University groups and inspection firms need an electric four-wheel-drive robot chassis. They load it with their own sensors, computers or small machines and drive it by radio or from their own computer. It works on paths, grass and building sites, in rain and mud, and goes indoors through ordinary doors.

A stop control must halt the drive without relying on software. The machine must hold on a slope with its power off, and it must be possible to push a dead one away.

Users already stock its wheels: 16x7-7 ATV tyres, 414 mm across and 160 mm wide, on rims with four M10 bolts on a 110 mm circle and a 90 mm centre bore.

It is a middle-priced product. The maker is a small sheet-metal and machining workshop with no budget for moulds or press dies. One bench assembles it with hand tools.

| Need | Target or limit |
|---|---|
| Yearly volume | 60 |
| Width, length | at most 900 mm (doors), 1,200 mm (lifts) |
| Plain load deck | at least 750 x 380 mm, at most 350 mm above ground |
| Payload | 80 kg |
| Own mass | at most 115 kg |
| Supply and rated drive power | 48 V, 2 kW in all |
| Speed | at least 8 km/h |
| Slope, laden | 30 degrees: climb in short spells, hold unpowered |
| Kerb, laden | 120 mm |
| Ground clearance | at least 130 mm |
| Mixed driving on one charge | at least 2 h |
| Protection | IP64 |
| Supply for users' equipment | 24, 12 and 5 V, at least 2 A each, with a serial link |

The designer's answer:

**What the slope and the kerb ask**

I design for 183 kg: 80 kg of payload and about 103 kg of robot. On 30 degrees that needs 183 x 9.81 x 0.5 = 898 N at the ground. At a 207 mm tyre radius this is 186 N m, or 93 N m a side.

A 120 mm kerb is harder on one wheel. A quarter of the weight, 449 N, acts 188 mm from the kerb's edge, so a front wheel that lifts itself needs 84 N m.

Turning depends on the choice of steering, so that comes first.

**A low box between the wheels, without steering links**

A deck above the tyres would stand over 414 mm high and miss the 350 mm limit. So the body hangs between the wheels. With a track of 640 mm there are 478 mm between the ribs of the tyres, and a 430 mm deck leaves 24 mm a side.

Steered wheels lose here. A tyre turned 30 degrees reaches about 150 mm from its centre instead of 80, which leaves less than 340 mm for the body. A track wide enough for a 421 mm body, which a gearmotor across it and the chains beside it fill, puts the turned wheels about 1,020 mm across. I therefore steer by running the two sides at different speeds.

The price is scrubbing. At a sideways grip of 0.55, turning on the spot takes about 0.55 x 1,795 x 309 / 640 x 0.207 = 99 N m a side. A grippier floor brings this close to the drive's peak.

There are no springs. The tyres give the only compliance, so a wheel can lift on rough ground.

**One motor a side, two chains**

Four 500 W motors would also make 2 kW, but each would peak at 75 N m, below the kerb's 84. One 1,000 W motor a side can send its whole torque to whichever wheel grips.

The motor gives 3.2 N m at 3,000 rpm. Through a 24:1 planetary reducer at 92% that is 70 N m and 125 rpm, or 9.8 km/h. The driver limits the peak to 6.8 N m, so 150 N m a side. The reducer is rated at 120 N m, with a 190 N m peak.

The motor could drive the near axle, and that axle the far one. The near axle would then carry two chains pulling the same way, with 11.6 kN on its inner bearing. Instead a double 21-tooth pinion drives each axle 1:1 by its own 428 chain, of 38 or 102 links. At 150 N m a chain pulls 150 / 0.0426 = 3.5 kN, a seventh of its 25 kN strength.

The motor bracket slides on two dowels and moves up to 7 mm to tighten the short chain. An idler run down a slotted post tightens the long one. The right side is the left turned half round, so both use the same pieces.

**Axles that carry wheel and chain overhung**

Each axle runs in two double-row 4205 bearings 57 mm apart. The short chain pulls 49.4 mm inboard of the inner one, which sees 3.52 x (49.4 + 57) / 57 = 6.6 kN from the chain alone, against 14.6 kN static capacity. Bending at that bearing is 3,520 x 49.4 / 1,534 = 113 MPa in the 25 mm section, or about 306 MPa with a press fit's notch factor of 2.7. Quenched and tempered 42CrMo4 bears about 500 MPa in rotating bending.

The axles are turned, keyseated and ground on their fits. The 6061 housings are turned and milled, with both bearing seats in one bore. The C45 hubs are turned with wheel face, pilot and bore in one chucking. An M12 screw in each axle end clamps hub or sprocket.

**A folded steel tub**

Floor, sides and top flanges are one 2.5 mm S235 sheet, laser-cut and bent, with end walls welded on. Aluminium would be lighter, but 5052 softens beside a weld to about 90 MPa yield. I estimate 100 to 160 MPa in the floor at peak torque.

Welded plates take the concentrated loads: 8 mm doublers behind the housings and 12 mm pads under the motors. All are laser-cut, then drilled and tapped or milled. Nothing needs a die of its own. The body is powder-coated after welding.

The deck is 2.5 mm aluminium with folded lips, on a foam gasket and twelve M5 screws. Two cross members support it. A slot under a plastic film lets the radio through the metal.

**Power, air and cables**

The bought 48 V, 30 Ah pack holds 1.44 kWh, an average of 720 W over two hours. Both drivers peak at 2 x 55 = 110 A, and the power module adds about 5 A, within its 120 A. Current passes a 125 A fuse, a contactor and a 60 A fuse for each driver. The drivers sit in the end bays on 5 mm aluminium plates, which lead their heat to the floor.

A bought filter fan blows in at the rear. The air leaves through three openings under a rain hood at the front.

Two stop buttons in series, one on each end wall, break the 24 V to the driver enables, the contactor coil and both brakes, without the processor. Between the end bays, the 48 V cables run along the left chain guard, and the low-voltage and signal cables along the right. None crosses a moving joint. The users' socket has eight poles: 24 V 2.5 A, 12 V 5 A, 5 V 3 A, their returns and two data lines.

**From bare tub to closed lid**

Battery tray, brake resistors and idlers go into the coated tub first. The axle units follow from outside, and their sprockets from inside. Then the gearmotors are lowered in, the chains closed and the guards fitted. The front wall's fittings, the equipped plates, the rear wall's fittings, the battery and the wheels come next, and the deck last.

With the deck off, every chain adjuster is within reach. Four nuts and two plugs free the battery.

**Verdict on the brief**

- Volume: not shown. No piece needs its own tooling, but the hours for 60 a year at one bench must be worked out. Cost: not costed; parts and hours must be added up before release.
- Size: met, 802 of 900 mm wide over the tyres' ribs and 1,032 of 1,200 mm long.
- Deck: met, 844 x 430 mm at 296 mm (limit 350), or 754 x 382 mm (need 750 x 380) between its lashing nuts and screw heads. The radio film near one rear corner must stay clear of metal; the buyer has yet to agree, or the aerial must move. A smooth deck would let the load slide off on the slope, so four closed-end M8 rivet nuts at its ends take lashing eyes, which lie in the box. In an emergency stop, even at a tyre grip of 1, the load pulls with no more than its weight, 785 N. On two eyes, with straps at 45 degrees, that is 393 N along the deck and as much upward at each. Midway between two deck screws this bends the deck's edge with 393 x 0.196 / 4 = 19 N m, or about 90 MPa, half the yield of 5052-H32. At the front, a notch under the hood leaves 12 of the lip's 18 mm, and the hood's weld softens it. That section must be worked out with the straps' own tension, and stiffened if too weak.
- Payload: to be tested. Spread evenly, 785 N is only 2.2 kPa. A single foot between the cross members needs a spreader.
- Mass: met by estimate. The pieces add up to about 103 of 115 kg; the changes below must fit in the rest.
- Supply and power: met, 48 V and 2 x 1,000 W.
- Speed: met, 9.8 km/h at rated motor speed against 8.
- Slope: torque met, 93 N m against a 150 N m peak, but above the continuous 70, so how long a climb may last must be worked out. The brakes hold 6 x 24 = 144 N m. Tyre grip, at least tan 30° = 0.58, is to be tested.
- Kerb: not shown. 84 N m is available at a front wheel and the belly clears by geometry. But once the front wheels are up, the rear ones carry at least 303 / 418 = 72% of the weight at the kerb's edge. That asks 0.72 x 898 x 0.188 = 122 N m a side, with the front wheels' pull the whole 150, and a grip near 1. A run-up or a longer wheelbase must be worked out, then tested.
- Clearance: 148 mm on unloaded tyres. That they settle less than 18 mm under robot and payload is to be tested.
- Running time: to be tested.
- IP64: missed. The filtered air openings limit it to IP54. They must be closed, but for a watertight membrane vent that evens out the pressure, and the fan only stir the air inside; whether the tub then sheds the heat must be tested.
- Equipment supply and serial link: met, 2.5, 5 and 3 A against 2 A each, and two data lines. At 24 V the robot's own 2.2 A brings the module to 4.7 of its 5 A.
- Wheels: met, the hub has four M10 holes on 110 mm and an 89.8 mm pilot for the 90 mm bore.
- Stop: met by the circuit, with a button on each end wall; with one at the rear only, someone in front would have to reach past a moving robot. A stop sent by radio still relies on software. A safety-rated radio stop, which also acts on loss of signal, must join the same circuit. Its receiver and aerial have yet to be chosen, and room found for them. Stopping distance is to be tested.
- Pushing a dead robot: missed while it is loaded. The brakes can be released by hand, but their levers lie under the deck, so the load and twelve screws come off first. A push-pull cable from each lever to a sealed knob on the rear wall must release them, and set them again, with the load on; until both are set, the stop circuit must stay open. The push needed to turn the reducers backward is to be tested.

Four weak spots remain:

- With all peak torque on the near wheel, I estimate about 300 MPa of local bending at the weld toe between motor pad and doubler, above S235's yield. A welded rib must bridge the two, sized to bring this well below yield. It needs a strain test.
- The long chain pulls 48 mm out from the reducer's face. The reducer's 5,500 N radial rating must be confirmed there.
- The idler's run of chain is taut in one direction of travel: in reverse on the left side, forward on the right. With a worn chain the idler then takes up to 3.9 kN, so its clamping needs a test too.
- On a long descent with a full pack, each brake resistor puts 200 W into the floor. Unchecked, I estimate over 120 °C beneath it after about 8 minutes. So each resistor has a thermistor built in: from 50 °C the controller slows the robot, and at 60 °C it halts it on its brakes until the resistor has cooled. The floor gets no hotter than the resistor that heats it, so a touch doesn't burn a hand. How far the robot then gets down a long slope is to be tested.

To do next:

1. Work out the four changes that the model that follows doesn't have yet: the closed tub, the radio stop, the brake release on the rear wall, and the ribs between motor pads and doublers.
2. Test the closed tub and the ribs. Every one of the four changes holds up release.
3. Before release, also work out the kerb, the deck's front edge, how long a climb may last, and the cost and bench hours.

design.py (build123d, millimetres) builds the pieces and their assembly, and ends with product, the parts list, where each made piece names the folder of its shop programs. Its other words: bodies: what moves as one, the first standing still; joins: how the copies of a body hold; joints: a tree, each at 0 in the pose drawn; couples: gears, screws, belts and cables; rolls: how it runs on the floor; cables: drawn only; order: each copy with the way it comes from, and how far; show: about six seconds of the product at work; along: threaded on before the wire is fixed; carries: the load of its use; yearly: how many are made in a year; spec: the ratings, loads, sizes and flows of such a product; drives: what moves each axis; tools: tool points with their payload; unit: two parts of one bought reducer or screw. Part 1 of 3:

FILE: design.py
"""4WD research robot chassis: a welded box on four ATV wheels, skid-steered by two chain drives.

The hood end (-x) leads. A size that ends in _S is a distance from the centre plane. The right side is the left
side turned half round, so the left gearmotor lies at the rear and the right one at the front.
"""
from math import acos, atan2, cos, degrees, pi, radians, sin, sqrt, tan

from build123d import *


# Threads and their clearance holes. A screw without a lock nut is set with thread-locker, which seals its hole too.
M3, M4, M5, M6, M8, M12 = 3, 4, 5, 6, 8, 12
M3_HOLE, M4_HOLE, M5_HOLE, M6_HOLE, M8_HOLE, M10_HOLE, M12_HOLE = 3.4, 4.5, 5.5, 6.6, 9, 10.5, 12.5
SINK = 2.24  # a countersunk head's diameter, by its thread's

# Running gear
WHEELBASE, TRACK = 618, 640
TYRE_D, TYRE_W = 414, 160
AXLE_X, AXLE_Z, WHEEL_S = WHEELBASE / 2, TYRE_D / 2, TRACK / 2
CROWN_H, CROWN_T, SIDEWALL_T = 56, 12, 7  # the crown is half an ellipse
TREAD_REPEATS, GROOVE_DEPTH = 7, 5
CENTRE_GROOVE_Y, CENTRE_GROOVE_W = 11, 4.5
CROSS_GROOVE = [(8, 0), (15, 3.3), (24, 6.4), (37, 9.2), (54, 11), (70, 11.6), (83, 11.7)]  # degrees across, round
LONG_GROOVE = [(32, 0), (36, 14), (41, 29), (49, 44), (59, 59)]
RIM_D, BEAD_D, WELL_D, RIM_W, RIM_T, DISC_T = 202, 177, 152, 136, 2, 4
WHEEL_PCD, WHEEL_BORE = 110, 90
VALVE_D, VALVE_Z, VALVE_LEAN, VALVE_TURN = 9, 29, 45, 135

# Body
SHEET, BEND_R = 2.5, 2.5
CORNER_R = BEND_R + SHEET
DECK_L, DECK_W, DECK_Z, DECK_LIP, DECK_PLAY = 844, 430, 296, 18, 2
TUB_L, TUB_W = DECK_L - 2 * (SHEET + DECK_PLAY), DECK_W - 2 * (SHEET + DECK_PLAY)
CLEARANCE = 148
GASKET_T, GASKET_GAP = 3, 2  # foam, squeezed by a third
FLOOR_Z, TOP_Z = CLEARANCE + SHEET, DECK_Z - SHEET - GASKET_GAP
TUB_H, WALL_S, END_X = TOP_Z - CLEARANCE, TUB_W / 2, TUB_L / 2
TOP_FLANGE, SEAM = 24, 0.5
SCREW_X, SCREW_Y = 403, 196
SIDE_SCREWS = [(k * SCREW_X / 2, side * SCREW_Y) for k in range(-2, 3) for side in (-1, 1)]
DECK_SCREWS = SIDE_SCREWS + [(-SCREW_X, 0), (SCREW_X, 0)]
RIVET_NUT_D, RIVET_HEAD_D, DECK_HOLE = 7, 10, 7  # the deck's holes take up the weldment's scatter
LASHINGS = [(x, y) for x in (-385, 385) for y in (-100, 100)]  # beyond the plain deck, and inboard of the end rails
LASHING_NUT_D, LASHING_HEAD_D, LASHING_HEAD_T, LASHING_NUT_L = 11, 16, 1.5, 28
PLATE_T, PAD_T = 8, 12  # doublers, shelf rails and jack lugs; motor pads
DOUBLER_L, DOUBLER_H, PLATE_R = 104, TUB_H - 2 * CORNER_R, 6
DOUBLER_UP = CLEARANCE + TUB_H / 2 - AXLE_Z
CROSS_X, CROSS_W, CROSS_H = 121, 24, 20
HOOD_W, HOOD_T, HOOD_SLOPE, HOOD_DROP = 120, 1.5, 46, 38
HOOD_PAD_W, HOOD_PAD_T, HOOD_PAD_PROUD = 16, 5, 2
OUTLET_Y, OUTLET_Z, OUTLET_W, OUTLET_H, OUTLET_PITCH, OUTLETS = 13, 271, 27, 28, 29.5, 3
FILTER_L, FILTER_H, FILTER_T = 94, 34, 5
NOTCH_W, NOTCH_H = HOOD_W - 4 * HOOD_T, 6  # in the deck's lip, under the hood
PAYLOAD_Y, PAYLOAD_Z, PAYLOAD_W, PAYLOAD_OUT = -46, 274, 18, 20  # socket under the hood
MOUTH_D, MOUTH_BORE, MOUTH_INSERT = 16, 14, 11.6  # its M16 x 0.75 mouth, IEC 61076-2-106
WINDOW_AT, WINDOW_L, WINDOW_W, FILM_T = (306, -152.5), 206, 47, 0.5
ANTENNA_SLOT = (150, 24)
LABEL_AT, LABEL_L, LABEL_H = (-94, 256), 61, 31
VENT, VENT_CUT = 116.5, 92.5  # standard filter fan and its cut-out
VENT_Z = 218.5  # the deck's lip clears the louvre by the weldment's scatter
BUTTON_Z, START_Y, STOP_Y, BUTTON_HOLE = 203, 116, 147, 16.2
SOCKET_Y, SOCKET_Z, SOCKET_HOLE, SOCKET_SCREWS, SOCKET_W = -120, 224.5, 20, 22, 30
CLINCH_D = 4.2  # self-clinching M3 nuts behind the socket
PANEL_SEAL_T, PANEL_SEAL_GAP = 0.6, 0.5  # rubber under the buttons and the socket

# Axle unit
HOUSING_D, FLANGE_W, FLANGE_D, FLANGE_T, FLANGE_SCREWS = 84, 100, 128, 9, 76
HOUSING_S, HOUSING_L, SPIGOT_D, SPIGOT_HOLE, LIP_D, LIP_T, PAPER_T = 184, 88, 66, 66.4, 46, 3, 0.5
FLANGE_S = WALL_S + PAPER_T
AXLE_D, BEARING_D, BEARING_W, BEARING_SPAN = 25, 52, 18, 57  # double-row bearing 4205
SEAT_D, SLIP_D = AXLE_D + 0.01, AXLE_D - 0.03  # k6 under the bearings; hub and sprockets slide on
BEARING_S = HOUSING_S + LIP_T
CLIP_S, CLIP_D, CLIP_GROOVE = BEARING_S + BEARING_SPAN + BEARING_W, 55, 2.15  # DIN 472
SPACER_L, SPACER_BORE, SLEEVE_D, SLEEVE_L, SEAL_W = BEARING_SPAN - BEARING_W, 25.2, 32, 12, 7
INNER_SPACER_D, OUTER_SPACER_D, SLEEVE_BORE = 31, BEARING_D - 0.2, AXLE_D + 0.03
HUB_S = CLIP_S + SLEEVE_L
HUB_L, HUB_D, HUB_FLANGE_D, HUB_FLANGE_T, PILOT_H, PILOT_D = WHEEL_S - HUB_S, 60, 132, 10, 3, WHEEL_BORE - 0.2
RECESS_D, RECESS_DEPTH = 44, 16  # room for the axle screw and its socket
RECESS_S = WHEEL_S + PILOT_H - RECESS_DEPTH
CAP_D, CAP_T, CAP_PCD, CAP_THREAD = 89, SHEET, 54, 7
SPROCKET_L, SPROCKET_HUB_D = 32, 50
COLLAR_D, COLLAR_L = 31, 12
SPROCKET_S = BEARING_S - COLLAR_L - SPROCKET_L
END_GAP = 1  # a shaft ends short of its hub, so that the end screw clamps the hub against a shoulder
AXLE_S = SPROCKET_S + END_GAP
AXLE_L = RECESS_S - END_GAP - AXLE_S
END_THREAD, END_CORE, END_HOLE_DEPTH = 22, 10.2, 30  # M12
AXLE_WASHER_T, LOCK_WASHER_T = 5, 2
KEY_W, KEY_H, KEY_L, KEYSEAT_DEPTH, KEYWAY_TO, KEY_PLAY = 8, 7, 32, 4, 15.8, 0.01  # DIN 6885 B, keyways JS9
SPROCKET_KEY_S, HUB_KEY_S = AXLE_S + KEY_L / 2, HUB_S + KEY_L / 2
EDGE = 0.5  # lead-in chamfer

# Chain drive: a 24:1 planetary reducer, whose double pinion drives each axle 1:1 by a chain of its own
PITCH, ROLLER_D, CHAIN_INNER, LINK_H, TOOTH_W = 12.7, 8.51, 7.75, 11.8, 7.2  # ISO 606 08B
LINK_T, LINK_SEAL, PIN_D, PIN_L, JOINT_OUT = 2, 1.5, 4.5, 20.8, 2  # sealed heavy 428 chain and its joining link
SEAT_R, TOOTH_BEVEL = 4.33, (4, 0.8)
TEETH, IDLER_TEETH, REDUCTION = 21, 13, 24
LONG_LINKS, SHORT_LINKS = 102, 38
SHORT_S, LONG_S = SPROCKET_S + TOOTH_W / 2, SPROCKET_S + SPROCKET_L - TOOTH_W / 2
MOTOR_UP, REDUCER_S = 17, 123
MOTOR_X, MOTOR_Z = AXLE_X - sqrt(((SHORT_LINKS - TEETH) * PITCH / 2) ** 2 - MOTOR_UP ** 2), AXLE_Z + MOTOR_UP
FRAME, STATOR_L, BRAKE_L, ENCODER_L, MOTOR_PILOT, MOTOR_PCD, MOTOR_FLANGE_T = 80, 112, 38, 20, 70, 90, 8  # 80 frame
REDUCER_D, REDUCER_L, REDUCER_PILOT, REDUCER_PCD, REDUCER_THREAD = 90, 104, 60, 80, 15  # 90 frame
OUTPUT_D, OUTPUT_SHOULDER, OUTPUT_KEY_L, OUTPUT_THREAD = 25, 5, 40, 19
PINION_S = REDUCER_S + OUTPUT_SHOULDER
PINION_L = SPROCKET_S + SPROCKET_L - PINION_S
OUTPUT_END = OUTPUT_SHOULDER + PINION_L - END_GAP
END_WASHER_D, END_WASHER_T = 35, 5
BRACKET_T, BRACKET_R, BRACKET_W, BRACKET_TOP, BRACKET_CUT = 8, 10, 100, 48, 20
FOOT_L, FOOT_S, FOOT_W = 144, 53, 50
FOOT_EASE, FOOT_TAKE_UP = 3, 7  # the motor comes toward its axle to take the chain, and leaves it to tighten it
FOOT_TRAVEL, FOOT_SHIFT = FOOT_EASE + FOOT_TAKE_UP, (FOOT_EASE - FOOT_TAKE_UP) / 2
FOOT_SCREWS = [(x, s) for x in (-56, 56) for s in (65, 87)]
FOOT_DOWELS, DOWEL_D, GUIDE_W = [(x, 76) for x in (-32, 32)], 8, 8.2
PAD_S, PAD_STEP_S, PAD_TONGUE, PAD_BEVEL = WALL_S - SHEET, REDUCER_S + BRACKET_T, 44, 3
PAD_WINDOW, PAD_WINDOW_AT = (56, 44, 12), (-14, 162)
FOOT_Z, WASHER_T = FLOOR_Z + PAD_T, 1.6
JACK_X, JACK_S, JACK_UP, JACK_L, JACK_LUG_W, JACK_LUG_H = 54, REDUCER_S + 2, 24, 25, 18, 32
IDLER_X, IDLER_Z, IDLER_RISE, IDLER_TRAVEL = 80 - AXLE_X, AXLE_Z + 45, 7, 48
IDLER_W, IDLER_HUB_D, IDLER_RING_D, IDLER_SPACER_D, IDLER_NOSE_L = 16, 38, 18, 28, 2  # bearing 3201
POST_S, POST_W, POST_T, POST_H = WALL_S - TOP_FLANGE, 42, 6, TUB_H - 2 * SHEET
IDLER_SPACER_L = POST_S - LONG_S - IDLER_W / 2
SLIDER_W, SLIDER_H, SLIDER_T, SLIDER_BACK = 33, 24, 12, 12
LEAD_X, LEAD_S, LEAD_L, KEY_HOLE = 14, POST_S + POST_T + 5, 80, 5  # the lead screw beside the idler's screw
GUARD_S, GUARD_L, GUARD_H, GUARD_FOOT, GUARD_ROOF = 156.5, 210, 128, 25, 22
GUARD_STUDS = [(x, 141) for x in (-70, 70)]
STRIP_X, STRIP_L, STRIP_W, STRIP_T = -140, 250, 20, 2  # under the long chain's lower run

# Battery and electrics
BATTERY_L, BATTERY_W, BATTERY_H, CUSHION_T, CUSHION_GAP = 210, 210, 120, 5, 3.5
BATTERY_Z = FLOOR_Z + SHEET + CUSHION_GAP
TRAY_L, TRAY_W, TRAY_LIP, TRAY_WINDOW = BATTERY_L + 1 + 2 * SHEET, BATTERY_W + 52, 22, (140, 120, 10)
STRAP_X, STRAP_W, STRAP_STUD_S = 60, 40, BATTERY_W / 2 + 17
STRAP_IN, STRAP_H = BATTERY_W + 1, CUSHION_GAP + BATTERY_H + SHEET
TRAY_STUDS = [(x, y) for x in (-STRAP_X, STRAP_X) for y in (-STRAP_STUD_S, STRAP_STUD_S)]
RESISTOR_Y, RESISTOR_L, RESISTOR_W, RESISTOR_H, RESISTOR_LUGS = 58, 140, 60, 20, 80  # under each motor
RESISTOR_STUDS = [(MOTOR_X, RESISTOR_Y + y) for y in (-RESISTOR_LUGS, RESISTOR_LUGS)]
SHELF_X, SHELF_L, SHELF_W, SHELF_T = 336, 114, 266, 5
SHELF_WAIST, SHELF_EAR_X = 238, -8  # narrower where it passes the axle screws and the jack screw
RAIL_X, RAIL_S, RAIL_L, RAIL_W = 24, 125, 66, 16
SHELF_Z = FLOOR_Z + PLATE_T + SHELF_T
RAIL_HOLES = [(-24, 0), (24, 0)]
SHELF_SCREWS = [(RAIL_X + x, y) for x, _ in RAIL_HOLES for y in (-RAIL_S, RAIL_S)]
LUG_T, SOCKET_H = 3, 8  # mounting lugs and sockets of the bought units
# Each unit on its plate: middle, then its screws from there
DRIVER = (0, -84), [(x, y) for x in (-51, 51) for y in (-25, 25)]
CONVERTER = (-9, -4), [(-38, 0), (38, 0)]
MINUS_BAR = (0, -35), [(-48, 0), (48, 0)]
MAIN_FUSE = (10, -8), [(-38, 0), (38, 0)]
DRIVER_FUSES = (-10, 27), [(-38, 0), (38, 0)]
BRANCH_FUSE = (20, 58), [(-26, 0), (26, 0)]
CONTACTOR = (0, 94), [(-37, 0), (37, 0)]
BOARD = (0, 82), [(x, y) for x in (-47, 47) for y in (-31, 31)]
BOARD_L, BOARD_W, BOARD_T, BOARD_R, PILLAR_H, PILLAR_D = 104, 72, 1.6, 3, 12, 4.2
BOARD_Z = SHELF_Z - SHELF_T + PILLAR_H
BOARD_PLUGS = {"left brake": (-34, 30), "right brake": (-20, 30), "coil": (-6, 30), "fan": (8, 30), "stop": (22, 30),
               "supply": (-33, -29), "left CAN": (-18, -30), "right CAN": (-4, -30), "radio": (9, -30),
               "host": (22, -30), "start": (35, -30)}
SADDLE_X, SADDLE_Z, RECEIVER_Y, RECEIVER_Z = 95, 260, -82, 246
ANTENNA_X, PERCH_S, PERCH_L, PERCH_W, PERCH_T = 354, 167, 64, 64, 2
PERCH_Z = TOP_Z - SHEET - PERCH_T

ON_FLOOR = (Align.CENTER, Align.CENTER, Align.MIN)
HANGING = (Align.CENTER, Align.CENTER, Align.MAX)


def polar(r, angle):
    return r * cos(radians(angle)), r * sin(radians(angle))


def circle_of(pcd, first=0):
    """Four places on a bolt circle."""
    return [polar(pcd / 2, first + 90 * k) for k in range(4)]


def square_of(side):
    return [(x * side / 2, y * side / 2) for x in (-1, 1) for y in (-1, 1)]


def screws_of(*units):
    """Where the screws of these units stand on their plate."""
    return [(x + u, y + v) for (x, y), screws in units for u, v in screws]


def outline(plane, points):
    with BuildSketch(plane) as sketch:
        with BuildLine():
            Polyline(*points, close=True)
        make_face()
    return sketch.sketch


def folded(plane, corners, thickness=SHEET, radius=BEND_R):
    """The section of a bent sheet, from the corners of its middle line."""
    with BuildSketch(plane) as sketch:
        with BuildLine():
            FilletPolyline(*corners, radius=radius + thickness / 2)
        trace(line_width=thickness)
    return sketch.sketch


def ring_profile(outside, bore, length, edge=EDGE):
    r, b = outside / 2, bore / 2
    return [(b + edge, 0), (r - edge, 0), (r, edge), (r, length - edge), (r - edge, length), (b + edge, length),
            (b, length - edge), (b, edge)]


def turned(profile):
    with BuildPart() as piece:
        revolve(outline(Plane.XZ, profile), Axis.Z)
    return piece.part


def flat(length, width, thickness, radius):
    with BuildPart() as piece:
        with BuildSketch():
            RectangleRounded(length, width, radius)
        extrude(amount=thickness)
    return piece.part


# ---------------------------------------------------------------- body

FLOOR_STUDS = TRAY_STUDS + [(k * x, k * y) for k in (1, -1) for x, y in [(x, -s) for x, s in GUARD_STUDS] + RESISTOR_STUDS]
KEY_HOLES = [(k * (IDLER_X + LEAD_X), k * -LEAD_S) for k in (1, -1)]  # a hexagon key reaches each lead screw through one
TUB_SECTION = [(side * y, z) for side in (-1, 1) for y, z in
               [(WALL_S - TOP_FLANGE, TUB_H - SHEET / 2), (WALL_S - SHEET / 2, TUB_H - SHEET / 2),
                (WALL_S - SHEET / 2, SHEET / 2)][::-side]]


def make_tub():
    """Floor, side walls and their top flanges, in one channel."""
    with BuildPart() as tub:
        extrude(folded(Plane.YZ, TUB_SECTION), END_X - SHEET, both=True)
        with BuildSketch(Plane.XZ):
            with Locations((-AXLE_X, AXLE_Z - CLEARANCE), (AXLE_X, AXLE_Z - CLEARANCE)):
                Circle(SPIGOT_HOLE / 2)
                with Locations(*square_of(FLANGE_SCREWS)):
                    Circle(M8_HOLE / 2)
        extrude(amount=WALL_S, both=True, mode=Mode.SUBTRACT)
        with BuildSketch():
            with Locations(*FLOOR_STUDS):
                Circle(M6 / 2)
        extrude(amount=SHEET, mode=Mode.SUBTRACT)
        with BuildSketch(Plane.XY.offset(TUB_H)):
            with Locations(*SIDE_SCREWS):
                Circle(RIVET_NUT_D / 2)
            with Locations(*KEY_HOLES):
                Circle(KEY_HOLE / 2)
        extrude(amount=-SHEET, mode=Mode.SUBTRACT)
    return tub.part


def end_wall_outline(openings):
    with BuildSketch() as blank:
        RectangleRounded(TUB_W, TUB_H, CORNER_R, align=(Align.CENTER, Align.MIN))
        add(openings, mode=Mode.SUBTRACT)
    return blank.sketch


def end_wall(openings):
    """Welded all round to the tub's end, the bead ground flush so that the deck passes; its outer face is x = 0."""
    with BuildPart() as wall:
        extrude(Plane.YZ * end_wall_outline(openings), -SHEET)
    return wall.part


def hood_openings():
    """Air outlets, and the holes for the payload's socket and the front stop button."""
    with BuildSketch() as holes:
        with Locations((OUTLET_Y, OUTLET_Z - CLEARANCE)), GridLocations(OUTLET_PITCH, 0, OUTLETS, 1):
            RectangleRounded(OUTLET_W, OUTLET_H, 3)
        with Locations((PAYLOAD_Y, PAYLOAD_Z - CLEARANCE), (STOP_Y, BUTTON_Z - CLEARANCE)):
            Circle(BUTTON_HOLE / 2)
    return holes.sketch


def control_openings():
    with BuildSketch() as holes:
        with Locations((0, VENT_Z - CLEARANCE)):
            RectangleRounded(VENT_CUT, VENT_CUT, 1.5)
        with Locations((START_Y, BUTTON_Z - CLEARANCE), (STOP_Y, BUTTON_Z - CLEARANCE)):
            Circle(BUTTON_HOLE / 2)
        with Locations((SOCKET_Y, SOCKET_Z - CLEARANCE)):
            Circle(SOCKET_HOLE / 2)
            with Locations(*square_of(SOCKET_SCREWS)):
                Circle(CLINCH_D / 2)
    return holes.sketch


def make_front_wall():
    return end_wall(hood_openings())


def make_rear_wall():
    return end_wall(control_openings())


def make_doubler():
    """Spans the wall from floor to flange at an axle, and carries the housing's four M8 threads."""
    with BuildPart() as doubler:
        with BuildSketch():
            with Locations((0, DOUBLER_UP)):
                RectangleRounded(DOUBLER_L, DOUBLER_H, PLATE_R)
            Circle(SPIGOT_HOLE / 2, mode=Mode.SUBTRACT)
        extrude(amount=PLATE_T)
        with Locations(*square_of(FLANGE_SCREWS)):
            Hole(M8 / 2)
    return doubler.part


PAD_HOLES, PAD_DOWELS = ([(x + FOOT_SHIFT, PAD_S - s) for x, s in spots] for spots in (FOOT_SCREWS, FOOT_DOWELS))


def pad_outline():
    """The edge on y = 0 butts against the side wall."""
    half, step, back = FOOT_L / 2, PAD_S - PAD_STEP_S, PAD_S - FOOT_S
    with BuildSketch() as blank:
        Polygon((-half, 0), (PAD_TONGUE, 0), (PAD_TONGUE, step), (half, step), (half, back), (-half, back), align=None)
        fillet(blank.vertices().filter_by_position(Axis.Y, step, back), PLATE_R)
        with Locations((PAD_WINDOW_AT[0], PAD_S - PAD_WINDOW_AT[1])):
            RectangleRounded(*PAD_WINDOW, mode=Mode.SUBTRACT)
    return blank.sketch


def make_motor_pad():
    """Leads the chains' pull into the side wall. Welded to the wall, and to the floor round its edge and its window."""
    with BuildPart() as pad:
        extrude(pad_outline(), PAD_T)
        chamfer(pad.edges().group_by(Axis.Y)[0].sort_by(Axis.Z)[0], PAD_BEVEL)  # clears the tub's bend
        with Locations(*PAD_HOLES):
            Hole(M8 / 2)
        with Locations(*PAD_DOWELS):
            Hole(DOWEL_D / 2)
    return pad.part


def jack_lug_outline():
    with BuildSketch() as blank:
        with Locations((PAD_STEP_S - JACK_S, -JACK_UP)):
            Rectangle(JACK_LUG_W, JACK_LUG_H, align=(Align.MAX, Align.MIN))
        fillet(blank.vertices().group_by(Axis.Y)[-1], 3)
    return blank.sketch


def make_jack_lug():
    """Stands on the pad; its screw pushes the motor bracket away from the axle."""
    with BuildPart() as lug:
        extrude(jack_lug_outline(), PLATE_T)
        Hole(M6 / 2)
    return lug.part


def make_idler_post():
    """Stands from floor to flange, and takes the idler's screw in its slot."""
    with BuildPart() as post:
        with BuildSketch():
            Rectangle(POST_W, POST_H, align=(Align.CENTER, Align.MIN))
            with Locations((0, IDLER_Z + IDLER_RISE - IDLER_TRAVEL / 2 - FLOOR_Z)):
                SlotCenterToCenter(IDLER_TRAVEL, M12_HOLE, rotation=90, mode=Mode.SUBTRACT)
        extrude(amount=POST_T)
    return post.part


def make_post_rib():
    """Ties one edge of the idler post to the side wall."""
    with BuildPart() as rib:
        Box(WALL_S - SHEET - POST_S - POST_T, DOUBLER_H, POST_T, align=(Align.MIN, Align.CENTER, Align.MIN))
    return rib.part


def make_shelf_rail():
    """Carries one edge of an equipment plate, and leads its heat into the floor."""
    with BuildPart() as rail:
        with BuildSketch():
            RectangleRounded(RAIL_L, RAIL_W, PLATE_R)
        extrude(amount=PLATE_T)
        with Locations(*RAIL_HOLES):
            Hole(M5 / 2)
    return rail.part


CROSS_L, CROSS_WEB_L = TUB_W - 2 * SHEET, TUB_W - 2 * TOP_FLANGE
RELIEF_DEPTH = CORNER_R + 2
CROSS_SECTION = [(side * (CROSS_W - SHEET) / 2, z) for side in (-1, 1) for z in (-CROSS_H, -SHEET / 2)[::-side]]


def make_cross_member():
    """A channel under the deck: its web lies between the tub's flanges and its legs run on to the walls."""
    with BuildPart() as member:
        extrude(folded(Plane.XZ, CROSS_SECTION), CROSS_L / 2, both=True)
        with GridLocations(0, CROSS_L, 1, 2):
            Box(2 * CROSS_W, CROSS_L - CROSS_WEB_L, 2 * RELIEF_DEPTH, mode=Mode.SUBTRACT)
    return member.part


def make_end_rail():
    """Lies between the tub's flanges and closes the gasket's seat at each end"""
    with BuildPart() as rail:
        with Locations((END_X - SHEET - SCREW_X, 0)):
            Box(TOP_FLANGE - SHEET, CROSS_WEB_L, SHEET, align=(Align.MAX, Align.CENTER, Align.MIN))
        Hole(RIVET_NUT_D / 2)
    return rail.part


DECK_END_SECTION = [(side * (DECK_L - SHEET) / 2, z) for side in (-1, 1) for z in (-DECK_LIP, -SHEET / 2)[::-side]]
DECK_SIDE_SECTION = [(side * (DECK_W - SHEET) / 2, z) for side in (-1, 1) for z in (-DECK_LIP, -SHEET / 2)[::-side]]
SIDE_LIP_L = DECK_L - 2 * (SHEET + SEAM)


def make_deck():
    """The lid and payload face. The lips meet at the corners, below a bend relief"""
    with BuildPart() as deck:
        extrude(folded(Plane.XZ, DECK_END_SECTION), DECK_W / 2 - CORNER_R, both=True)
        extrude(folded(Plane.YZ, DECK_SIDE_SECTION), DECK_L / 2 - CORNER_R, both=True)
        with BuildSketch(Plane.XY.offset(-CORNER_R)):
            with GridLocations(DECK_L - SHEET, 0, 2, 1):
                Rectangle(SHEET, DECK_W)
            with GridLocations(0, DECK_W - SHEET, 1, 2):
                Rectangle(SIDE_LIP_L, SHEET)
        extrude(amount=CORNER_R - DECK_LIP)
        with Locations((-DECK_L / 2, 0, -DECK_LIP)):
            Box(2 * CORNER_R, NOTCH_W, NOTCH_H, align=ON_FLOOR, mode=Mode.SUBTRACT)
        with Locations(*DECK_SCREWS):
            Hole(DECK_HOLE / 2)
        with Locations(*LASHINGS):
            Hole(LASHING_NUT_D / 2)
        with BuildSketch():
            with Locations(WINDOW_AT):
                SlotOverall(*ANTENNA_SLOT)
        extrude(amount=-SHEET, mode=Mode.SUBTRACT)
    return deck.part


# The hood's roof is tangent to the deck's front edge; x runs down it from there and z stands out of it.
HOOD_ORIGIN = (-DECK_L / 2 + CORNER_R * (1 - sin(radians(HOOD_SLOPE))), 0, DECK_Z - CORNER_R * (1 - cos(radians(HOOD_SLOPE))))
HOOD_L = (HOOD_ORIGIN[2] - DECK_Z + HOOD_DROP) / sin(radians(HOOD_SLOPE))


def hood_back(depth):
    """How far down the roof the deck's lip is met, at this depth under the roof's face."""
    return (HOOD_ORIGIN[0] + DECK_L / 2) / cos(radians(HOOD_SLOPE)) + depth * tan(radians(HOOD_SLOPE))


HOOD_SPAN = (HOOD_L - hood_back(2 * HOOD_T)) * cos(radians(HOOD_SLOPE))
HOOD_CHEEK = [(hood_back(2 * HOOD_T), -2 * HOOD_T), (HOOD_L, -2 * HOOD_T),
              (HOOD_L - HOOD_SPAN * cos(radians(HOOD_SLOPE)), -2 * HOOD_T - HOOD_SPAN * sin(radians(HOOD_SLOPE)))]


def make_hood():
    """Keeps rain out of the air outlets."""
    section = [(side * (HOOD_W - HOOD_T) / 2, z) for side in (-1, 1) for z in (-HOOD_L, -HOOD_T / 2)[::-side]]
    with BuildPart() as hood:
        extrude(folded(Plane.YZ, section, HOOD_T, HOOD_T), HOOD_L, dir=(1, 0, 0))
        side_view = [(HOOD_CHEEK[0][0], 1), (HOOD_L, 1), *HOOD_CHEEK[1:], HOOD_CHEEK[0]]
        extrude(outline(Plane.XZ, side_view), HOOD_W, both=True, mode=Mode.INTERSECT)
        with Locations((hood_back(HOOD_T), 0, 0)):
            Box(2 * HOOD_T, HOOD_W - 4 * HOOD_T, HOOD_T, align=(Align.MIN, Align.CENTER, Align.MAX))
    return hood.part


def make_hood_pad():
    return flat(HOOD_PAD_W, NOTCH_W - 1, HOOD_PAD_T, 1)


def make_deck_gasket():
    """Lies on the flanges and cross members, round the heads of the rivet nuts."""
    inner = END_X - TOP_FLANGE
    bays = [(0, 2 * CROSS_X - CROSS_W + 2 * CORNER_R)]
    bays += [(side * (inner + CROSS_X + CROSS_W / 2 - CORNER_R) / 2, inner - CROSS_X - CROSS_W / 2 + CORNER_R) for side in (-1, 1)]
    with BuildPart() as gasket:
        with BuildSketch():
            RectangleRounded(TUB_L - 2 * SHEET, TUB_W - 2 * CORNER_R, 3)
            for x, length in bays:
                with Locations((x, 0)):
                    RectangleRounded(length, CROSS_WEB_L, 3, mode=Mode.SUBTRACT)
            with Locations(*DECK_SCREWS):
                Circle(RIVET_HEAD_D / 2 + 0.25, mode=Mode.SUBTRACT)
            with Locations(*KEY_HOLES):
                Circle(KEY_HOLE / 2, mode=Mode.SUBTRACT)
        extrude(amount=GASKET_T)
    return gasket.part


def make_radio_window():
    return flat(WINDOW_L, WINDOW_W, FILM_T, 1)


def make_antenna_shelf():
    """Holds the antenna under the deck's window, so that no lead hangs on the deck."""
    return flat(PERCH_L, PERCH_W, PERCH_T, 3)


def make_rating_plate():
    return flat(LABEL_L, LABEL_H, FILM_T, 1)


def make_outlet_filter():
    return flat(FILTER_L, FILTER_H, FILTER_T, 3)


# ---------------------------------------------------------------- axle unit, along +z from the inboard end

FLANGE_AT = FLANGE_S - HOUSING_S
HOUSING_OUTSIDE = [(SPIGOT_D / 2 - 1, 0), (SPIGOT_D / 2, 1), (SPIGOT_D / 2, FLANGE_AT), (FLANGE_D / 2 - EDGE, FLANGE_AT),
                   (FLANGE_D / 2, FLANGE_AT + EDGE), (FLANGE_D / 2, FLANGE_AT + FLANGE_T - EDGE),
                   (FLANGE_D / 2 - EDGE, FLANGE_AT + FLANGE_T), (HOUSING_D / 2, FLANGE_AT + FLANGE_T),
                   (HOUSING_D / 2, HOUSING_L - 1), (HOUSING_D / 2 - 1, HOUSING_L)]
HOUSING_INSIDE = [(BEARING_D / 2 + EDGE, HOUSING_L), (BEARING_D / 2, HOUSING_L - 1), (BEARING_D / 2, LIP_T),
                  (LIP_D / 2, LIP_T), (LIP_D / 2, 0)]


def make_bearing_housing():
    """One bore takes both 4205 bearings, the circlip and the lip seal."""
    with BuildPart() as housing:
        revolve(outline(Plane.XZ, HOUSING_OUTSIDE + HOUSING_INSIDE), Axis.Z)
        Box(FLANGE_W, FLANGE_W, HOUSING_L, align=ON_FLOOR, mode=Mode.INTERSECT)
        with Locations((0, 0, CLIP_S - HOUSING_S)):
            Cylinder(CLIP_D / 2, CLIP_GROOVE, align=ON_FLOOR, mode=Mode.SUBTRACT)
        with Locations(*square_of(FLANGE_SCREWS)):
            Hole(M8_HOLE / 2)
    return housing.part


def make_housing_gasket():
    with BuildPart() as gasket:
        with BuildSketch():
            Rectangle(FLANGE_W, FLANGE_W)
            Circle(FLANGE_D / 2, mode=Mode.INTERSECT)
            Circle(SPIGOT_D / 2 + 1, mode=Mode.SUBTRACT)
            with Locations(*square_of(FLANGE_SCREWS)):
                Circle(M8_HOLE / 2, mode=Mode.SUBTRACT)
        extrude(amount=PAPER_T)
    return gasket.part


COLLAR_AT, SEAT_AT, SEAT_END = BEARING_S - COLLAR_L - AXLE_S, BEARING_S - AXLE_S, CLIP_S - AXLE_S


def axle_profile(stock=0):
    """From the inboard end outward, with grinding stock a side on the fits."""
    slip, seat = SLIP_D / 2 + stock, SEAT_D / 2 + stock
    return [(SLIP_D / 2 - 1, 0), (slip, 1 + stock), (slip, COLLAR_AT), (COLLAR_D / 2, COLLAR_AT), (COLLAR_D / 2, SEAT_AT),
            (seat, SEAT_AT), (seat, SEAT_END), (slip, SEAT_END + 1), (slip, AXLE_L - EDGE - stock),
            (SLIP_D / 2 - EDGE, AXLE_L)]


def make_axle():
    """An M12 screw in each end clamps hub and sprocket."""
    with BuildPart() as axle:
        core = [(END_CORE / 2, 0), (END_CORE / 2, END_HOLE_DEPTH - END_CORE / 2 / tan(radians(59))), (0, END_HOLE_DEPTH)]
        revolve(outline(Plane.XZ, [*core[::-1], *axle_profile(), *[(r, AXLE_L - z) for r, z in core]]), Axis.Z)
        with Locations(Rot(180, 0, 0), Pos(0, 0, AXLE_L)):
            Hole(M12 / 2, END_THREAD)
        with BuildSketch(Plane.YZ.offset(AXLE_D / 2 - KEYSEAT_DEPTH)):
            with Locations((0, SPROCKET_KEY_S - AXLE_S), (0, HUB_KEY_S - AXLE_S)):
                SlotCenterToCenter(KEY_L, KEY_W, rotation=90)
        extrude(amount=AXLE_D, mode=Mode.SUBTRACT)
    return axle.part


def make_inner_spacer():
    return turned(ring_profile(INNER_SPACER_D, SPACER_BORE, SPACER_L))


def make_outer_spacer():
    return turned(ring_profile(OUTER_SPACER_D, LIP_D, SPACER_L))


def make_seal_sleeve():
    """The lip seal runs on it."""
    return turned(ring_profile(SLEEVE_D, SLEEVE_BORE, SLEEVE_L))


HUB_TOP, HUB_BACK = HUB_L + PILOT_H, HUB_L - HUB_FLANGE_T
HUB_OUTSIDE = [(HUB_D / 2 - 1, 0), (HUB_D / 2, 1), (HUB_D / 2, HUB_BACK), (HUB_FLANGE_D / 2 - EDGE, HUB_BACK),
               (HUB_FLANGE_D / 2, HUB_BACK + EDGE), (HUB_FLANGE_D / 2, HUB_L - EDGE), (HUB_FLANGE_D / 2 - EDGE, HUB_L),
               (PILOT_D / 2, HUB_L), (PILOT_D / 2, HUB_TOP - EDGE), (PILOT_D / 2 - EDGE, HUB_TOP)]
HUB_INSIDE = [(RECESS_D / 2 + EDGE, HUB_TOP), (RECESS_D / 2, HUB_TOP - EDGE), (RECESS_D / 2, HUB_TOP - RECESS_DEPTH),
              (AXLE_D / 2, HUB_TOP - RECESS_DEPTH), (AXLE_D / 2, EDGE), (AXLE_D / 2 + EDGE, 0)]
CAP_CORE, CAP_HOLE_DEPTH = 2.5, CAP_THREAD + 2


def make_hub():
    """Takes an ATV rim with four M10 on a 110 circle."""
    with BuildPart() as hub:
        revolve(outline(Plane.XZ, HUB_OUTSIDE + HUB_INSIDE), Axis.Z)
        Box(KEYWAY_TO, KEY_W + KEY_PLAY, HUB_TOP, align=(Align.MIN, Align.CENTER, Align.MIN), mode=Mode.SUBTRACT)
        with Locations(*circle_of(WHEEL_PCD)):
            Hole(M10_HOLE / 2)
        with Locations((0, 0, HUB_TOP)), Locations(*circle_of(CAP_PCD)):
            Hole(M3 / 2, CAP_THREAD)
            Hole(CAP_CORE / 2, CAP_HOLE_DEPTH)
    return hub.part


def make_hub_cap():
    with BuildPart() as cap:
        Cylinder(CAP_D / 2, CAP_T, align=ON_FLOOR)
        with Locations((0, 0, CAP_T)), Locations(*circle_of(CAP_PCD)):
            CounterSinkHole(M3_HOLE / 2, SINK * M3 / 2, counter_sink_angle=90)
    return cap.part


# ---------------------------------------------------------------- chain drive

def make_end_washer():
    with BuildPart() as washer:
        Cylinder(END_WASHER_D / 2, END_WASHER_T, align=ON_FLOOR)
        Hole(M8_HOLE / 2)
    return washer.part


BRACKET_H = MOTOR_Z - FOOT_Z


def foot_outline():
    """The bracket's foot, with y counted from the reducer's face. It slides on two dowels, which keep the motor square."""
    with BuildSketch() as foot:
        with Locations((0, FOOT_S - REDUCER_S)):
            RectangleRounded(FOOT_L, FOOT_W, PLATE_R, align=(Align.CENTER, Align.MIN))
        with Locations((0, -BRACKET_R)):
            Rectangle(BRACKET_W, FOOT_W, align=(Align.CENTER, Align.MAX))
        for spots, width in ((FOOT_SCREWS, M8_HOLE), (FOOT_DOWELS, GUIDE_W)):
            with Locations(*[(x, s - REDUCER_S) for x, s in spots]):
                SlotCenterToCenter(FOOT_TRAVEL, width, mode=Mode.SUBTRACT)
    return foot.sketch


def make_motor_bracket():
    """The reducer's face lies on z = 0, and its screws are sunk to let the short chain by.

    Four M8 at 25 N m on the bare pad hold 2.7 times the chains' pull at peak torque.
    """
    underside = BRACKET_T / 2 - BRACKET_H
    section = [(BRACKET_TOP, BRACKET_T / 2), (underside, BRACKET_T / 2), (underside, -BRACKET_R - BRACKET_T)]
    with BuildPart() as bracket:
        extrude(folded(Plane.YZ, section, BRACKET_T, BRACKET_R), BRACKET_W / 2, both=True)
        chamfer(bracket.edges().filter_by(Axis.Z).group_by(Axis.Y)[-1], BRACKET_CUT)
        extrude(Plane.XZ.offset(BRACKET_H) * foot_outline(), -BRACKET_T)
        Hole(REDUCER_PILOT / 2)
        with Locations((0, 0, BRACKET_T)), Locations(*circle_of(REDUCER_PCD, 45)):
            CounterSinkHole(M6_HOLE / 2, SINK * M6 / 2, BRACKET_T, counter_sink_angle=90)
    return bracket.part


GUARD_SECTION = [(GUARD_FOOT, SHEET / 2), (SHEET / 2, SHEET / 2), (SHEET / 2, GUARD_H - SHEET / 2),
                 (-GUARD_ROOF, GUARD_H - SHEET / 2)]
GUARD_HOLES = [(x, GUARD_S - s) for x, s in GUARD_STUDS]


def make_chain_guard():
    """Inner wall of a chain bay; it carries the loom."""
    with BuildPart() as guard:
        extrude(folded(Plane.YZ, GUARD_SECTION), GUARD_L / 2, both=True)
        with Locations(*GUARD_HOLES):
            Hole(M6_HOLE / 2, SHEET)
    return guard.part


LEAD_UP = LEAD_S - POST_S - POST_T


def slider_outline():
    with BuildSketch() as blank:
        with Locations((-SLIDER_BACK, 0)):
            RectangleRounded(SLIDER_W, SLIDER_H, 3, align=(Align.MIN, Align.CENTER))
    return blank.sketch


def make_idler_slider():
    """The idler's nut, captive behind the post. The lead screw runs it down, and the idler's screw then clamps it."""
    with BuildPart() as slider:
        extrude(slider_outline(), SLIDER_T)
        Hole(M12 / 2)
        with Locations(Location((LEAD_X, 0, LEAD_UP), (90, 0, 0))):
            Hole(M5 / 2)
    return slider.part


IDLER_SPACER_OUTSIDE = [(IDLER_SPACER_D / 2, 0), (IDLER_SPACER_D / 2, IDLER_SPACER_L - IDLER_NOSE_L),
                        (IDLER_RING_D / 2, IDLER_SPACER_L - IDLER_NOSE_L), (IDLER_RING_D / 2, IDLER_SPACER_L - 0.3),
                        (IDLER_RING_D / 2 - 0.3, IDLER_SPACER_L)]
IDLER_SPACER_BORE = 12.2


def make_idler_spacer():
    """Its nose bears on the inner ring only."""
    return turned(IDLER_SPACER_OUTSIDE + [(IDLER_SPACER_BORE / 2, IDLER_SPACER_L), (IDLER_SPACER_BORE / 2, 0)])


# ---------------------------------------------------------------- bought: sprockets and chains

def pitch_radius(teeth):
    return PITCH / 2 / sin(pi / teeth)


def tooth_gap(teeth):
    """The gap of ISO 606, on +x."""
    half, flank, middle = 70 - 45 / teeth, 0.12 * ROLLER_D * (teeth + 2), Vector(pitch_radius(teeth), 0)
    seat = middle + Vector(polar(SEAT_R, 180 - half))
    end = seat + Vector(polar(flank, 180 - half)) + Vector(polar(flank, degrees(6 / flank) - half))
    other = lambda p: Vector(p.X, -p.Y)
    with BuildSketch() as gap:
        with BuildLine():
            ThreePointArc(other(seat), middle - (SEAT_R, 0), seat)
            RadiusArc(seat, end, -flank)
            RadiusArc(other(seat), other(end), flank)
            Polyline(end, end + (PITCH, 0), other(end) + (PITCH, 0), other(end))
        make_face()
    return gap.sketch


def sprocket(teeth, hub, bore, length, rows, keyed=True):
    """A hub with a row of teeth from each of these heights. The keyway lies on +x, under a tooth."""
    tip, (high, wide), gap = round(2 * pitch_radius(teeth) + 4.7) / 2, TOOTH_BEVEL, tooth_gap(teeth)
    row = [(hub / 2 - 1, 0), (tip - high, 0), (tip, wide), (tip, TOOTH_W - wide), (tip - high, TOOTH_W), (hub / 2 - 1, TOOTH_W)]
    with BuildPart() as wheel:
        revolve(outline(Plane.XZ, ring_profile(hub, bore, length)), Axis.Z)
        for z in rows:
            revolve(outline(Plane.XZ, [(r, z + h) for r, h in row]), Axis.Z)
        with BuildSketch():
            with PolarLocations(0, teeth, start_angle=180 / teeth):
                add(gap)
        extrude(amount=length, mode=Mode.SUBTRACT)
        if keyed:
            Box(KEYWAY_TO, KEY_W + KEY_PLAY, length, align=(Align.MIN, Align.CENTER, Align.MIN), mode=Mode.SUBTRACT)
    return wheel.part


def make_axle_sprocket():
    """Its teeth face inboard for the short chain, and outboard for the long one."""
    return sprocket(TEETH, SPROCKET_HUB_D, AXLE_D, SPROCKET_L, [0])


def make_pinion():
    return sprocket(TEETH, SPROCKET_HUB_D, OUTPUT_D, PINION_L, [s - TOOTH_W / 2 - PINION_S for s in (SHORT_S, LONG_S)])


IDLER_HUB_L = IDLER_W - 2


def make_idler_sprocket():
    """With its bearing's outer ring."""
    return sprocket(IDLER_TEETH, IDLER_HUB_D, IDLER_RING_D + 0.6, IDLER_HUB_L, [(IDLER_HUB_L - TOOTH_W) / 2], keyed=False)


def chain_run(wheels, links, tooth):
    """The pins of a chain laid anticlockwise round wheels (x, y, teeth), where a wheel outside it has negative teeth.
    The first wheel has a tooth at the angle given. Also gives a tooth's angle on every wheel."""
    radii, steps = [pitch_radius(z) for _, _, z in wheels], [360 / z for _, _, z in wheels]
    centres, count = [Vector(x, y) for x, y, _ in wheels], len(wheels)
    leaves = []
    for k in range(count):
        way = centres[(k + 1) % count] - centres[k]
        leaves.append(degrees(atan2(way.Y, way.X) - acos((radii[k] - radii[(k + 1) % count]) / way.length)))
    on = lambda k, angle: centres[k % count] + Vector(polar(radii[k % count], angle))
    wraps = [((leaves[k] - leaves[k - 1]) % 360 - 360 * (radii[k] < 0)) / steps[k] for k in range(count)]
    spans = [on(k + 1, leaves[k]) - on(k, leaves[k]) for k in range(count)]
    pitch = sum(span.length for span in spans) / (links - sum(wraps))
    pins, teeth, along = [], [], ((tooth - leaves[-1]) / steps[0] + 0.5) % 1
    for k in range(count):
        teeth.append(leaves[k - 1] + (along + 0.5) * steps[k] + 180 * (radii[k] < 0))
        while along < wraps[k]:
            pins.append(on(k, leaves[k - 1] + along * steps[k]))
            along += 1
        along -= wraps[k]
        while along < spans[k].length / pitch:
            pins.append(on(k, leaves[k]) + spans[k].normalized() * along * pitch)
            along += 1
        along -= spans[k].length / pitch
    return pins, [(angle + step / 2) % step - step / 2 for angle, step in zip(teeth, steps)]


FRONT_TURN = 3  # where the front axle's key stands; the chains settle the others
# The idler stands near the far axle, where its travel takes up 30 mm of chain: more than a pair of links.
LONG_PINS, (_, PINION_TURN, IDLER_TURN) = chain_run(
    [(-AXLE_X, 0, TEETH), (MOTOR_X, MOTOR_UP, TEETH), (IDLER_X, IDLER_Z - AXLE_Z, -IDLER_TEETH)], LONG_LINKS, FRONT_TURN)
SHORT_PINS, (_, REAR_TURN) = chain_run([(MOTOR_X, MOTOR_UP, TEETH), (AXLE_X, 0, TEETH)], SHORT_LINKS, PINION_TURN)


def make_chain(pins, clip_side):
    """The joining link's clip faces away from the other chain."""
    links = [Location((a + b) / 2, degrees(atan2((b - a).Y, (b - a).X))) for a, b in zip(pins, pins[1:] + pins[:1])]
    with BuildSketch() as plate:
        with GridLocations(PITCH, 0, 2, 1):
            Circle(LINK_H / 2)
        Rectangle(PITCH, LINK_H - 2)
    with BuildSketch() as outer_plate:
        SlotCenterToCenter(PITCH, LINK_H - 1)
    with BuildPart() as inner:
        with GridLocations(PITCH, 0, 2, 1):
            Cylinder(ROLLER_D / 2, CHAIN_INNER)
        for side in (1, -1):
            extrude(Pos(0, 0, side * CHAIN_INNER / 2) * plate.sketch, side * LINK_T)
    with BuildPart() as outer:
        with GridLocations(PITCH, 0, 2, 1):
            Cylinder(PIN_D / 2, PIN_L)
        for side in (1, -1):
            extrude(Pos(0, 0, side * (CHAIN_INNER / 2 + LINK_T + LINK_SEAL)) * outer_plate.sketch, side * LINK_T)
    with BuildPart() as clip:
        with BuildSketch(Plane.XY.offset(clip_side * PIN_L / 2)):
            SlotCenterToCenter(PITCH, ROLLER_D)
        extrude(amount=clip_side * JOINT_OUT)
    with BuildPart() as chain:
        add([place * (outer if k % 2 else inner).part for k, place in enumerate(links)] + [links[-1] * clip.part])
    return chain.part


def make_wear_strip():
    return flat(STRIP_L, STRIP_W, STRIP_T, 1)

# ---------------------------------------------------------------- battery mount, plates and board

def make_battery_tray():
    section = [(side * (TRAY_L - SHEET) / 2, z) for side in (-1, 1) for z in (TRAY_LIP, SHEET / 2)[::-side]]
    with BuildPart() as tray:
        extrude(folded(Plane.XZ, section), TRAY_W / 2, both=True)
        with Locations(*TRAY_STUDS):
            Hole(M6_HOLE / 2)
        with BuildSketch():
            RectangleRounded(*TRAY_WINDOW)
        extrude(amount=SHEET, mode=Mode.SUBTRACT)
    return tray.part


def make_battery_cushion():
    with BuildPart() as cushion:
        with BuildSketch():
            RectangleRounded(BATTERY_L - 6, BATTERY_W - 6, 5)
            RectangleRounded(*TRAY_WINDOW, mode=Mode.SUBTRACT)
        extrude(amount=CUSHION_T)
    return cushion.part


STRAP_SECTION = [(side * y, z) for side in (-1, 1) for y, z in
                 [(TRAY_W / 2, SHEET / 2), ((STRAP_IN + SHEET) / 2, SHEET / 2),
                  ((STRAP_IN + SHEET) / 2, STRAP_H - SHEET / 2)][::-side]]


def make_battery_strap():
    """Presses the pack into its cushion."""
    with BuildPart() as strap:
        extrude(folded(Plane.YZ, STRAP_SECTION), STRAP_W / 2, both=True)
        with GridLocations(0, 2 * STRAP_STUD_S, 1, 2):
            Hole(M6_HOLE / 2)
    return strap.part


POWER_SCREWS = screws_of(DRIVER, CONTACTOR, MAIN_FUSE, DRIVER_FUSES, MINUS_BAR, BRANCH_FUSE)
CONTROL_SCREWS = screws_of(DRIVER, CONVERTER)


def shelf_outline():
    with BuildSketch() as blank:
        RectangleRounded(SHELF_L, SHELF_WAIST, PLATE_R)
        with Locations((SHELF_EAR_X, 0)):
            RectangleRounded(SHELF_L / 2 - SHELF_EAR_X, SHELF_W, PLATE_R, align=(Align.MIN, Align.CENTER))
        with Locations(*SHELF_SCREWS):
            Circle(M5_HOLE / 2, mode=Mode.SUBTRACT)
    return blank.sketch


def shelf(tapped, pillars=()):
    """Carries the units of one end bay and spreads the driver's heat."""
    with BuildPart() as plate:
        extrude(shelf_outline(), SHELF_T)
        for d, places in ((M4, tapped), (PILLAR_D, pillars)):
            if places:
                with Locations(*places):
                    Hole(d / 2)
    return plate.part


def make_power_plate():
    return shelf(POWER_SCREWS)


def make_control_plate():
    return shelf(CONTROL_SCREWS, screws_of(BOARD))


def make_control_board():
    with BuildPart() as board:
        with BuildSketch():
            RectangleRounded(BOARD_L, BOARD_W, BOARD_R)
        extrude(amount=BOARD_T)
        with Locations(*BOARD[1]):
            Hole(3.2 / 2)
    return board.part


# ---------------------------------------------------------------- bought: wheel

def on_tread(across, round_, depth=0):
    """A point of the tread, by its angles across the crown and backward round the tyre, and its normal."""
    r, z = TYRE_D / 2 - CROWN_H * (1 - cos(radians(across))), TYRE_W / 2 * sin(radians(across))
    normal = Vector(*polar(TYRE_W / 2 * cos(radians(across)), 90 - round_), CROWN_H * sin(radians(across))).normalized()
    return Vector(*polar(r, 90 - round_), z) - normal * depth, normal


def groove(path, width, deep, shallow):
    """A tread groove that grows shallower toward the shoulder."""
    sections = []
    for k, place in enumerate(path):
        point, normal = on_tread(*place)
        way = on_tread(*path[min(k + 1, len(path) - 1)])[0] - on_tread(*path[max(k - 1, 0)])[0]
        plane = Plane(point, x_dir=normal.cross(way), z_dir=way - normal * way.dot(normal))
        depth = deep + (shallow - deep) * k / (len(path) - 1)
        corners = [(-width / 2 - 0.4, 2), (0.6 - width / 2, -depth), (width / 2 - 0.6, -depth), (width / 2 + 0.4, 2)]
        sections.append(outline(plane, corners))
    with BuildPart() as cut:
        loft(sections)
    return cut.part


RIM_OUT = [(WHEEL_BORE / 2, 0), (WELL_D / 2 + RIM_T, 0), (WELL_D / 2 + RIM_T, 34), (BEAD_D / 2, 40), (BEAD_D / 2, 59),
           (RIM_D / 2 - 3, 62), (RIM_D / 2, RIM_W / 2 - 1)]
RIM_IN = [(RIM_D / 2 - 1.5, RIM_W / 2), (RIM_D / 2 - 4.5, 63.7), (BEAD_D / 2 - RIM_T, 60.6), (BEAD_D / 2 - RIM_T, 41.2),
          (WELL_D / 2, 35.2), (WELL_D / 2, 2)]


def make_tyre():
    """16 x 7-7 tubeless ATV road tyre; the arrows point to -x at the top."""
    widest, period = TYRE_D / 2 - CROWN_H, 360 / TREAD_REPEATS
    bead = [(BEAD_D / 2, 47), (BEAD_D / 2, 59), *RIM_OUT[-2:]]
    with BuildPart() as tyre:
        with BuildSketch(Plane.XZ):
            with Locations((widest, 0)):
                Ellipse(CROWN_H, TYRE_W / 2)
                Ellipse(CROWN_H - CROWN_T, TYRE_W / 2 - SIDEWALL_T, mode=Mode.SUBTRACT)
            Rectangle(2 * widest, 2 * TYRE_W, mode=Mode.SUBTRACT)
            for side in (1, -1):
                with BuildLine():
                    points = [(r, side * z) for r, z in bead]
                    Polyline(*points)
                    sidewall = TangentArc((widest, side * TYRE_W / 2), points[-1], tangent=(-1, 0))
                    Line((widest, side * TYRE_W / 2), (widest, side * (TYRE_W / 2 - SIDEWALL_T)))
                    TangentArc((widest, side * (TYRE_W / 2 - SIDEWALL_T)), points[0], tangent=(-1, 0))
                make_face()
                with Locations(sidewall @ 0.92):
                    Circle(0.8)  # the line that shows whether the bead is seated
            with Locations((widest + 3, 0)), GridLocations(0, TYRE_W - 1, 1, 2):
                Circle(1.3)  # the rib where the tread ends
            with Locations((TYRE_D / 2, 0)), GridLocations(0, 2 * CENTRE_GROOVE_Y, 1, 2):
                Rectangle(2 * GROOVE_DEPTH + 2, CENTRE_GROOVE_W, mode=Mode.SUBTRACT)
        revolve(axis=Axis.Z)
        arrow = [(0, -5), (CENTRE_GROOVE_Y, 13), (CENTRE_GROOVE_Y, 22), (0, 4), (-CENTRE_GROOVE_Y, 22), (-CENTRE_GROOVE_Y, 13)]
        floor, normal = on_tread(0, 5, GROOVE_DEPTH - 0.8)
        with BuildPart(mode=Mode.PRIVATE) as arrowhead:
            extrude(outline(Plane(floor, x_dir=(0, 0, 1), z_dir=normal), arrow), 2 * GROOVE_DEPTH, dir=normal)
        cross = [groove([(side * a, b) for a, b in CROSS_GROOVE], 6, GROOVE_DEPTH, 3) for side in (1, -1)]
        slanting = [groove([(side * a, b) for a, b in LONG_GROOVE], 4.5, 3.6, 2.6) for side in (1, -1)]
        for cuts, count in ((cross, 3), (slanting, 1), ([arrowhead.part], 2)):
            add([Rot(0, 0, k * period / count) * cut for cut in cuts for k in range(count * TREAD_REPEATS)], mode=Mode.SUBTRACT)
    return tyre.part


VALVE = Rot(0, 0, VALVE_TURN) * Location((WELL_D / 2, 0, VALVE_Z), (0, -VALVE_LEAN, 0))


def make_rim():
    """Pressed steel 7 inch rim; the hub lies against z = 0."""
    half = RIM_OUT[2:] + RIM_IN
    land = [(WELL_D / 2 - 7, 2), (WELL_D / 2 - 9, DISC_T), (WHEEL_BORE / 2, DISC_T), RIM_OUT[0],
            (WELL_D / 2 - 9, 0), (WELL_D / 2 - 7, -2)]
    with BuildPart() as rim:
        with BuildSketch(Plane.XZ) as section:
            Polygon(*half, *land, *[(r, -z) for r, z in half[::-1]], align=None)
            bends = {RIM_IN[2], RIM_IN[4], RIM_IN[5], RIM_IN[3]}
            fillet([v for v in section.sketch_local.vertices() if (round(v.X, 1), round(abs(v.Y), 1)) in bends], 4)
        revolve(axis=Axis.Z)
        with Locations(*circle_of(WHEEL_PCD)):
            Hole(M10_HOLE / 2)
        with Locations(VALVE):
            Cylinder(VALVE_D / 2, 18, mode=Mode.SUBTRACT)
    return rim.part


def make_valve_base():
    return turned([(2, -8), (VALVE_D / 2, -8), (VALVE_D / 2, 12), (4.2, 16), (2, 16)])


def make_valve_stem():
    return turned([(0, -8), (2, -8), (2, 16), (3.8, 16), (3.8, 27), (3.3, 27.5), (2.3, 27.5), (2.3, 24), (0, 24)])


# ---------------------------------------------------------------- bought: gearmotor, along +z to its front face

OUTPUT_FIT = OUTPUT_D - 0.02
MOTOR_SOCKETS = {"power": (12, -32), "brake": (12, -17), "encoder": (12, -10)}  # height above the axis, place on its part
SOCKET_X = FRAME / 2 + 9
CLAMP_X, CLAMP_Y, CLAMP_Z = -14.5, 6, 12 - REDUCER_L
CLAMP = Location((CLAMP_X, CLAMP_Y, CLAMP_Z), (-90, 0, 0))
LEVER = Location((0, FRAME / 2, -BRAKE_L / 2), (-90, 0, 0))  # on top of the brake
LEVER_SWING = 90


def socket(width, depth, height=SOCKET_H):
    """A shrouded socket with a key rib, open upward; its contacts lie 3 under the mouth."""
    with BuildPart() as shroud:
        Box(width, depth, height, align=ON_FLOOR)
        with Locations((0, 0, height)):
            Box(width - 2.4, depth - 2.4, 3, align=HANGING, mode=Mode.SUBTRACT)
            with Locations((width / 2 - 1.5, depth / 2 - 1.5)):
                Box(2, 2, 3, align=HANGING)
    return shroud.part


def motor_section(length, bore, lead):
    """A length of the motor's body, from z = 0 down, with its corners open for the flange screws."""
    high, along = MOTOR_SOCKETS[lead]
    with BuildPart() as section:
        with BuildSketch():
            RectangleRounded(FRAME, FRAME, 4)
            with Locations(*square_of(FRAME)):
                RectangleRounded(28, 28, 6, mode=Mode.SUBTRACT)
            Circle(bore / 2, mode=Mode.SUBTRACT)
        extrude(amount=-length)
        with Locations(Location((SOCKET_X - 0.5, -high, along), (-90, 0, 0))):
            add(socket(19, 18, 2 * high))
    return section.part


def make_motor_stator():
    with BuildPart() as stator:
        add(motor_section(STATOR_L, 43, "power"))
        with BuildSketch():
            RectangleRounded(FRAME, FRAME, 4)
        extrude(amount=-MOTOR_FLANGE_T)
        Cylinder(MOTOR_PILOT / 2 - 0.02, 3, align=ON_FLOOR)
        with Locations((0, 0, -STATOR_L)):
            Cylinder(FRAME / 3, MOTOR_FLANGE_T, align=ON_FLOOR)
        Hole(20.1 / 2)
        with Locations(*circle_of(MOTOR_PCD, 45)):
            Hole(M5_HOLE / 2, MOTOR_FLANGE_T)
    return stator.part


def make_motor_rotor():
    """Shaft and magnets, with the brake's disc and the encoder's disc."""
    brake, code = -STATOR_L - 7, -STATOR_L - BRAKE_L - 6
    with BuildPart() as rotor:
        add(turned([(0, 32), (9, 32), (9.49, 31.5), (9.49, 3), (10, 3), (10, -9), (21, -9), (21, 9 - STATOR_L), (10, 9 - STATOR_L),
                    (10, -STATOR_L - 1), (6, -STATOR_L - 1), (6, brake + 2), (27, brake + 2), (27, brake - 2), (6, brake - 2),
                    (6, code + 1), (20, code + 1), (20, code - 1), (0, code - 1)]))
        with BuildSketch(Plane.YZ):
            with Locations((0, 18)):
                SlotOverall(22, 6, rotation=90)
        extrude(amount=12)
    return rotor.part


def make_motor_brake():
    with BuildPart() as brake:
        add(motor_section(BRAKE_L, 13, "brake"))
        Cylinder(28, 9.3, align=HANGING, mode=Mode.SUBTRACT)
        with Locations(LEVER):
            Hole(8.1 / 2, 9.1)
            with Locations((0, 0, -5)):
                Cylinder(7.1, 4.1, arc_size=90 + LEVER_SWING, align=None, rotation=(180, 0, 0), mode=Mode.SUBTRACT)
    return brake.part
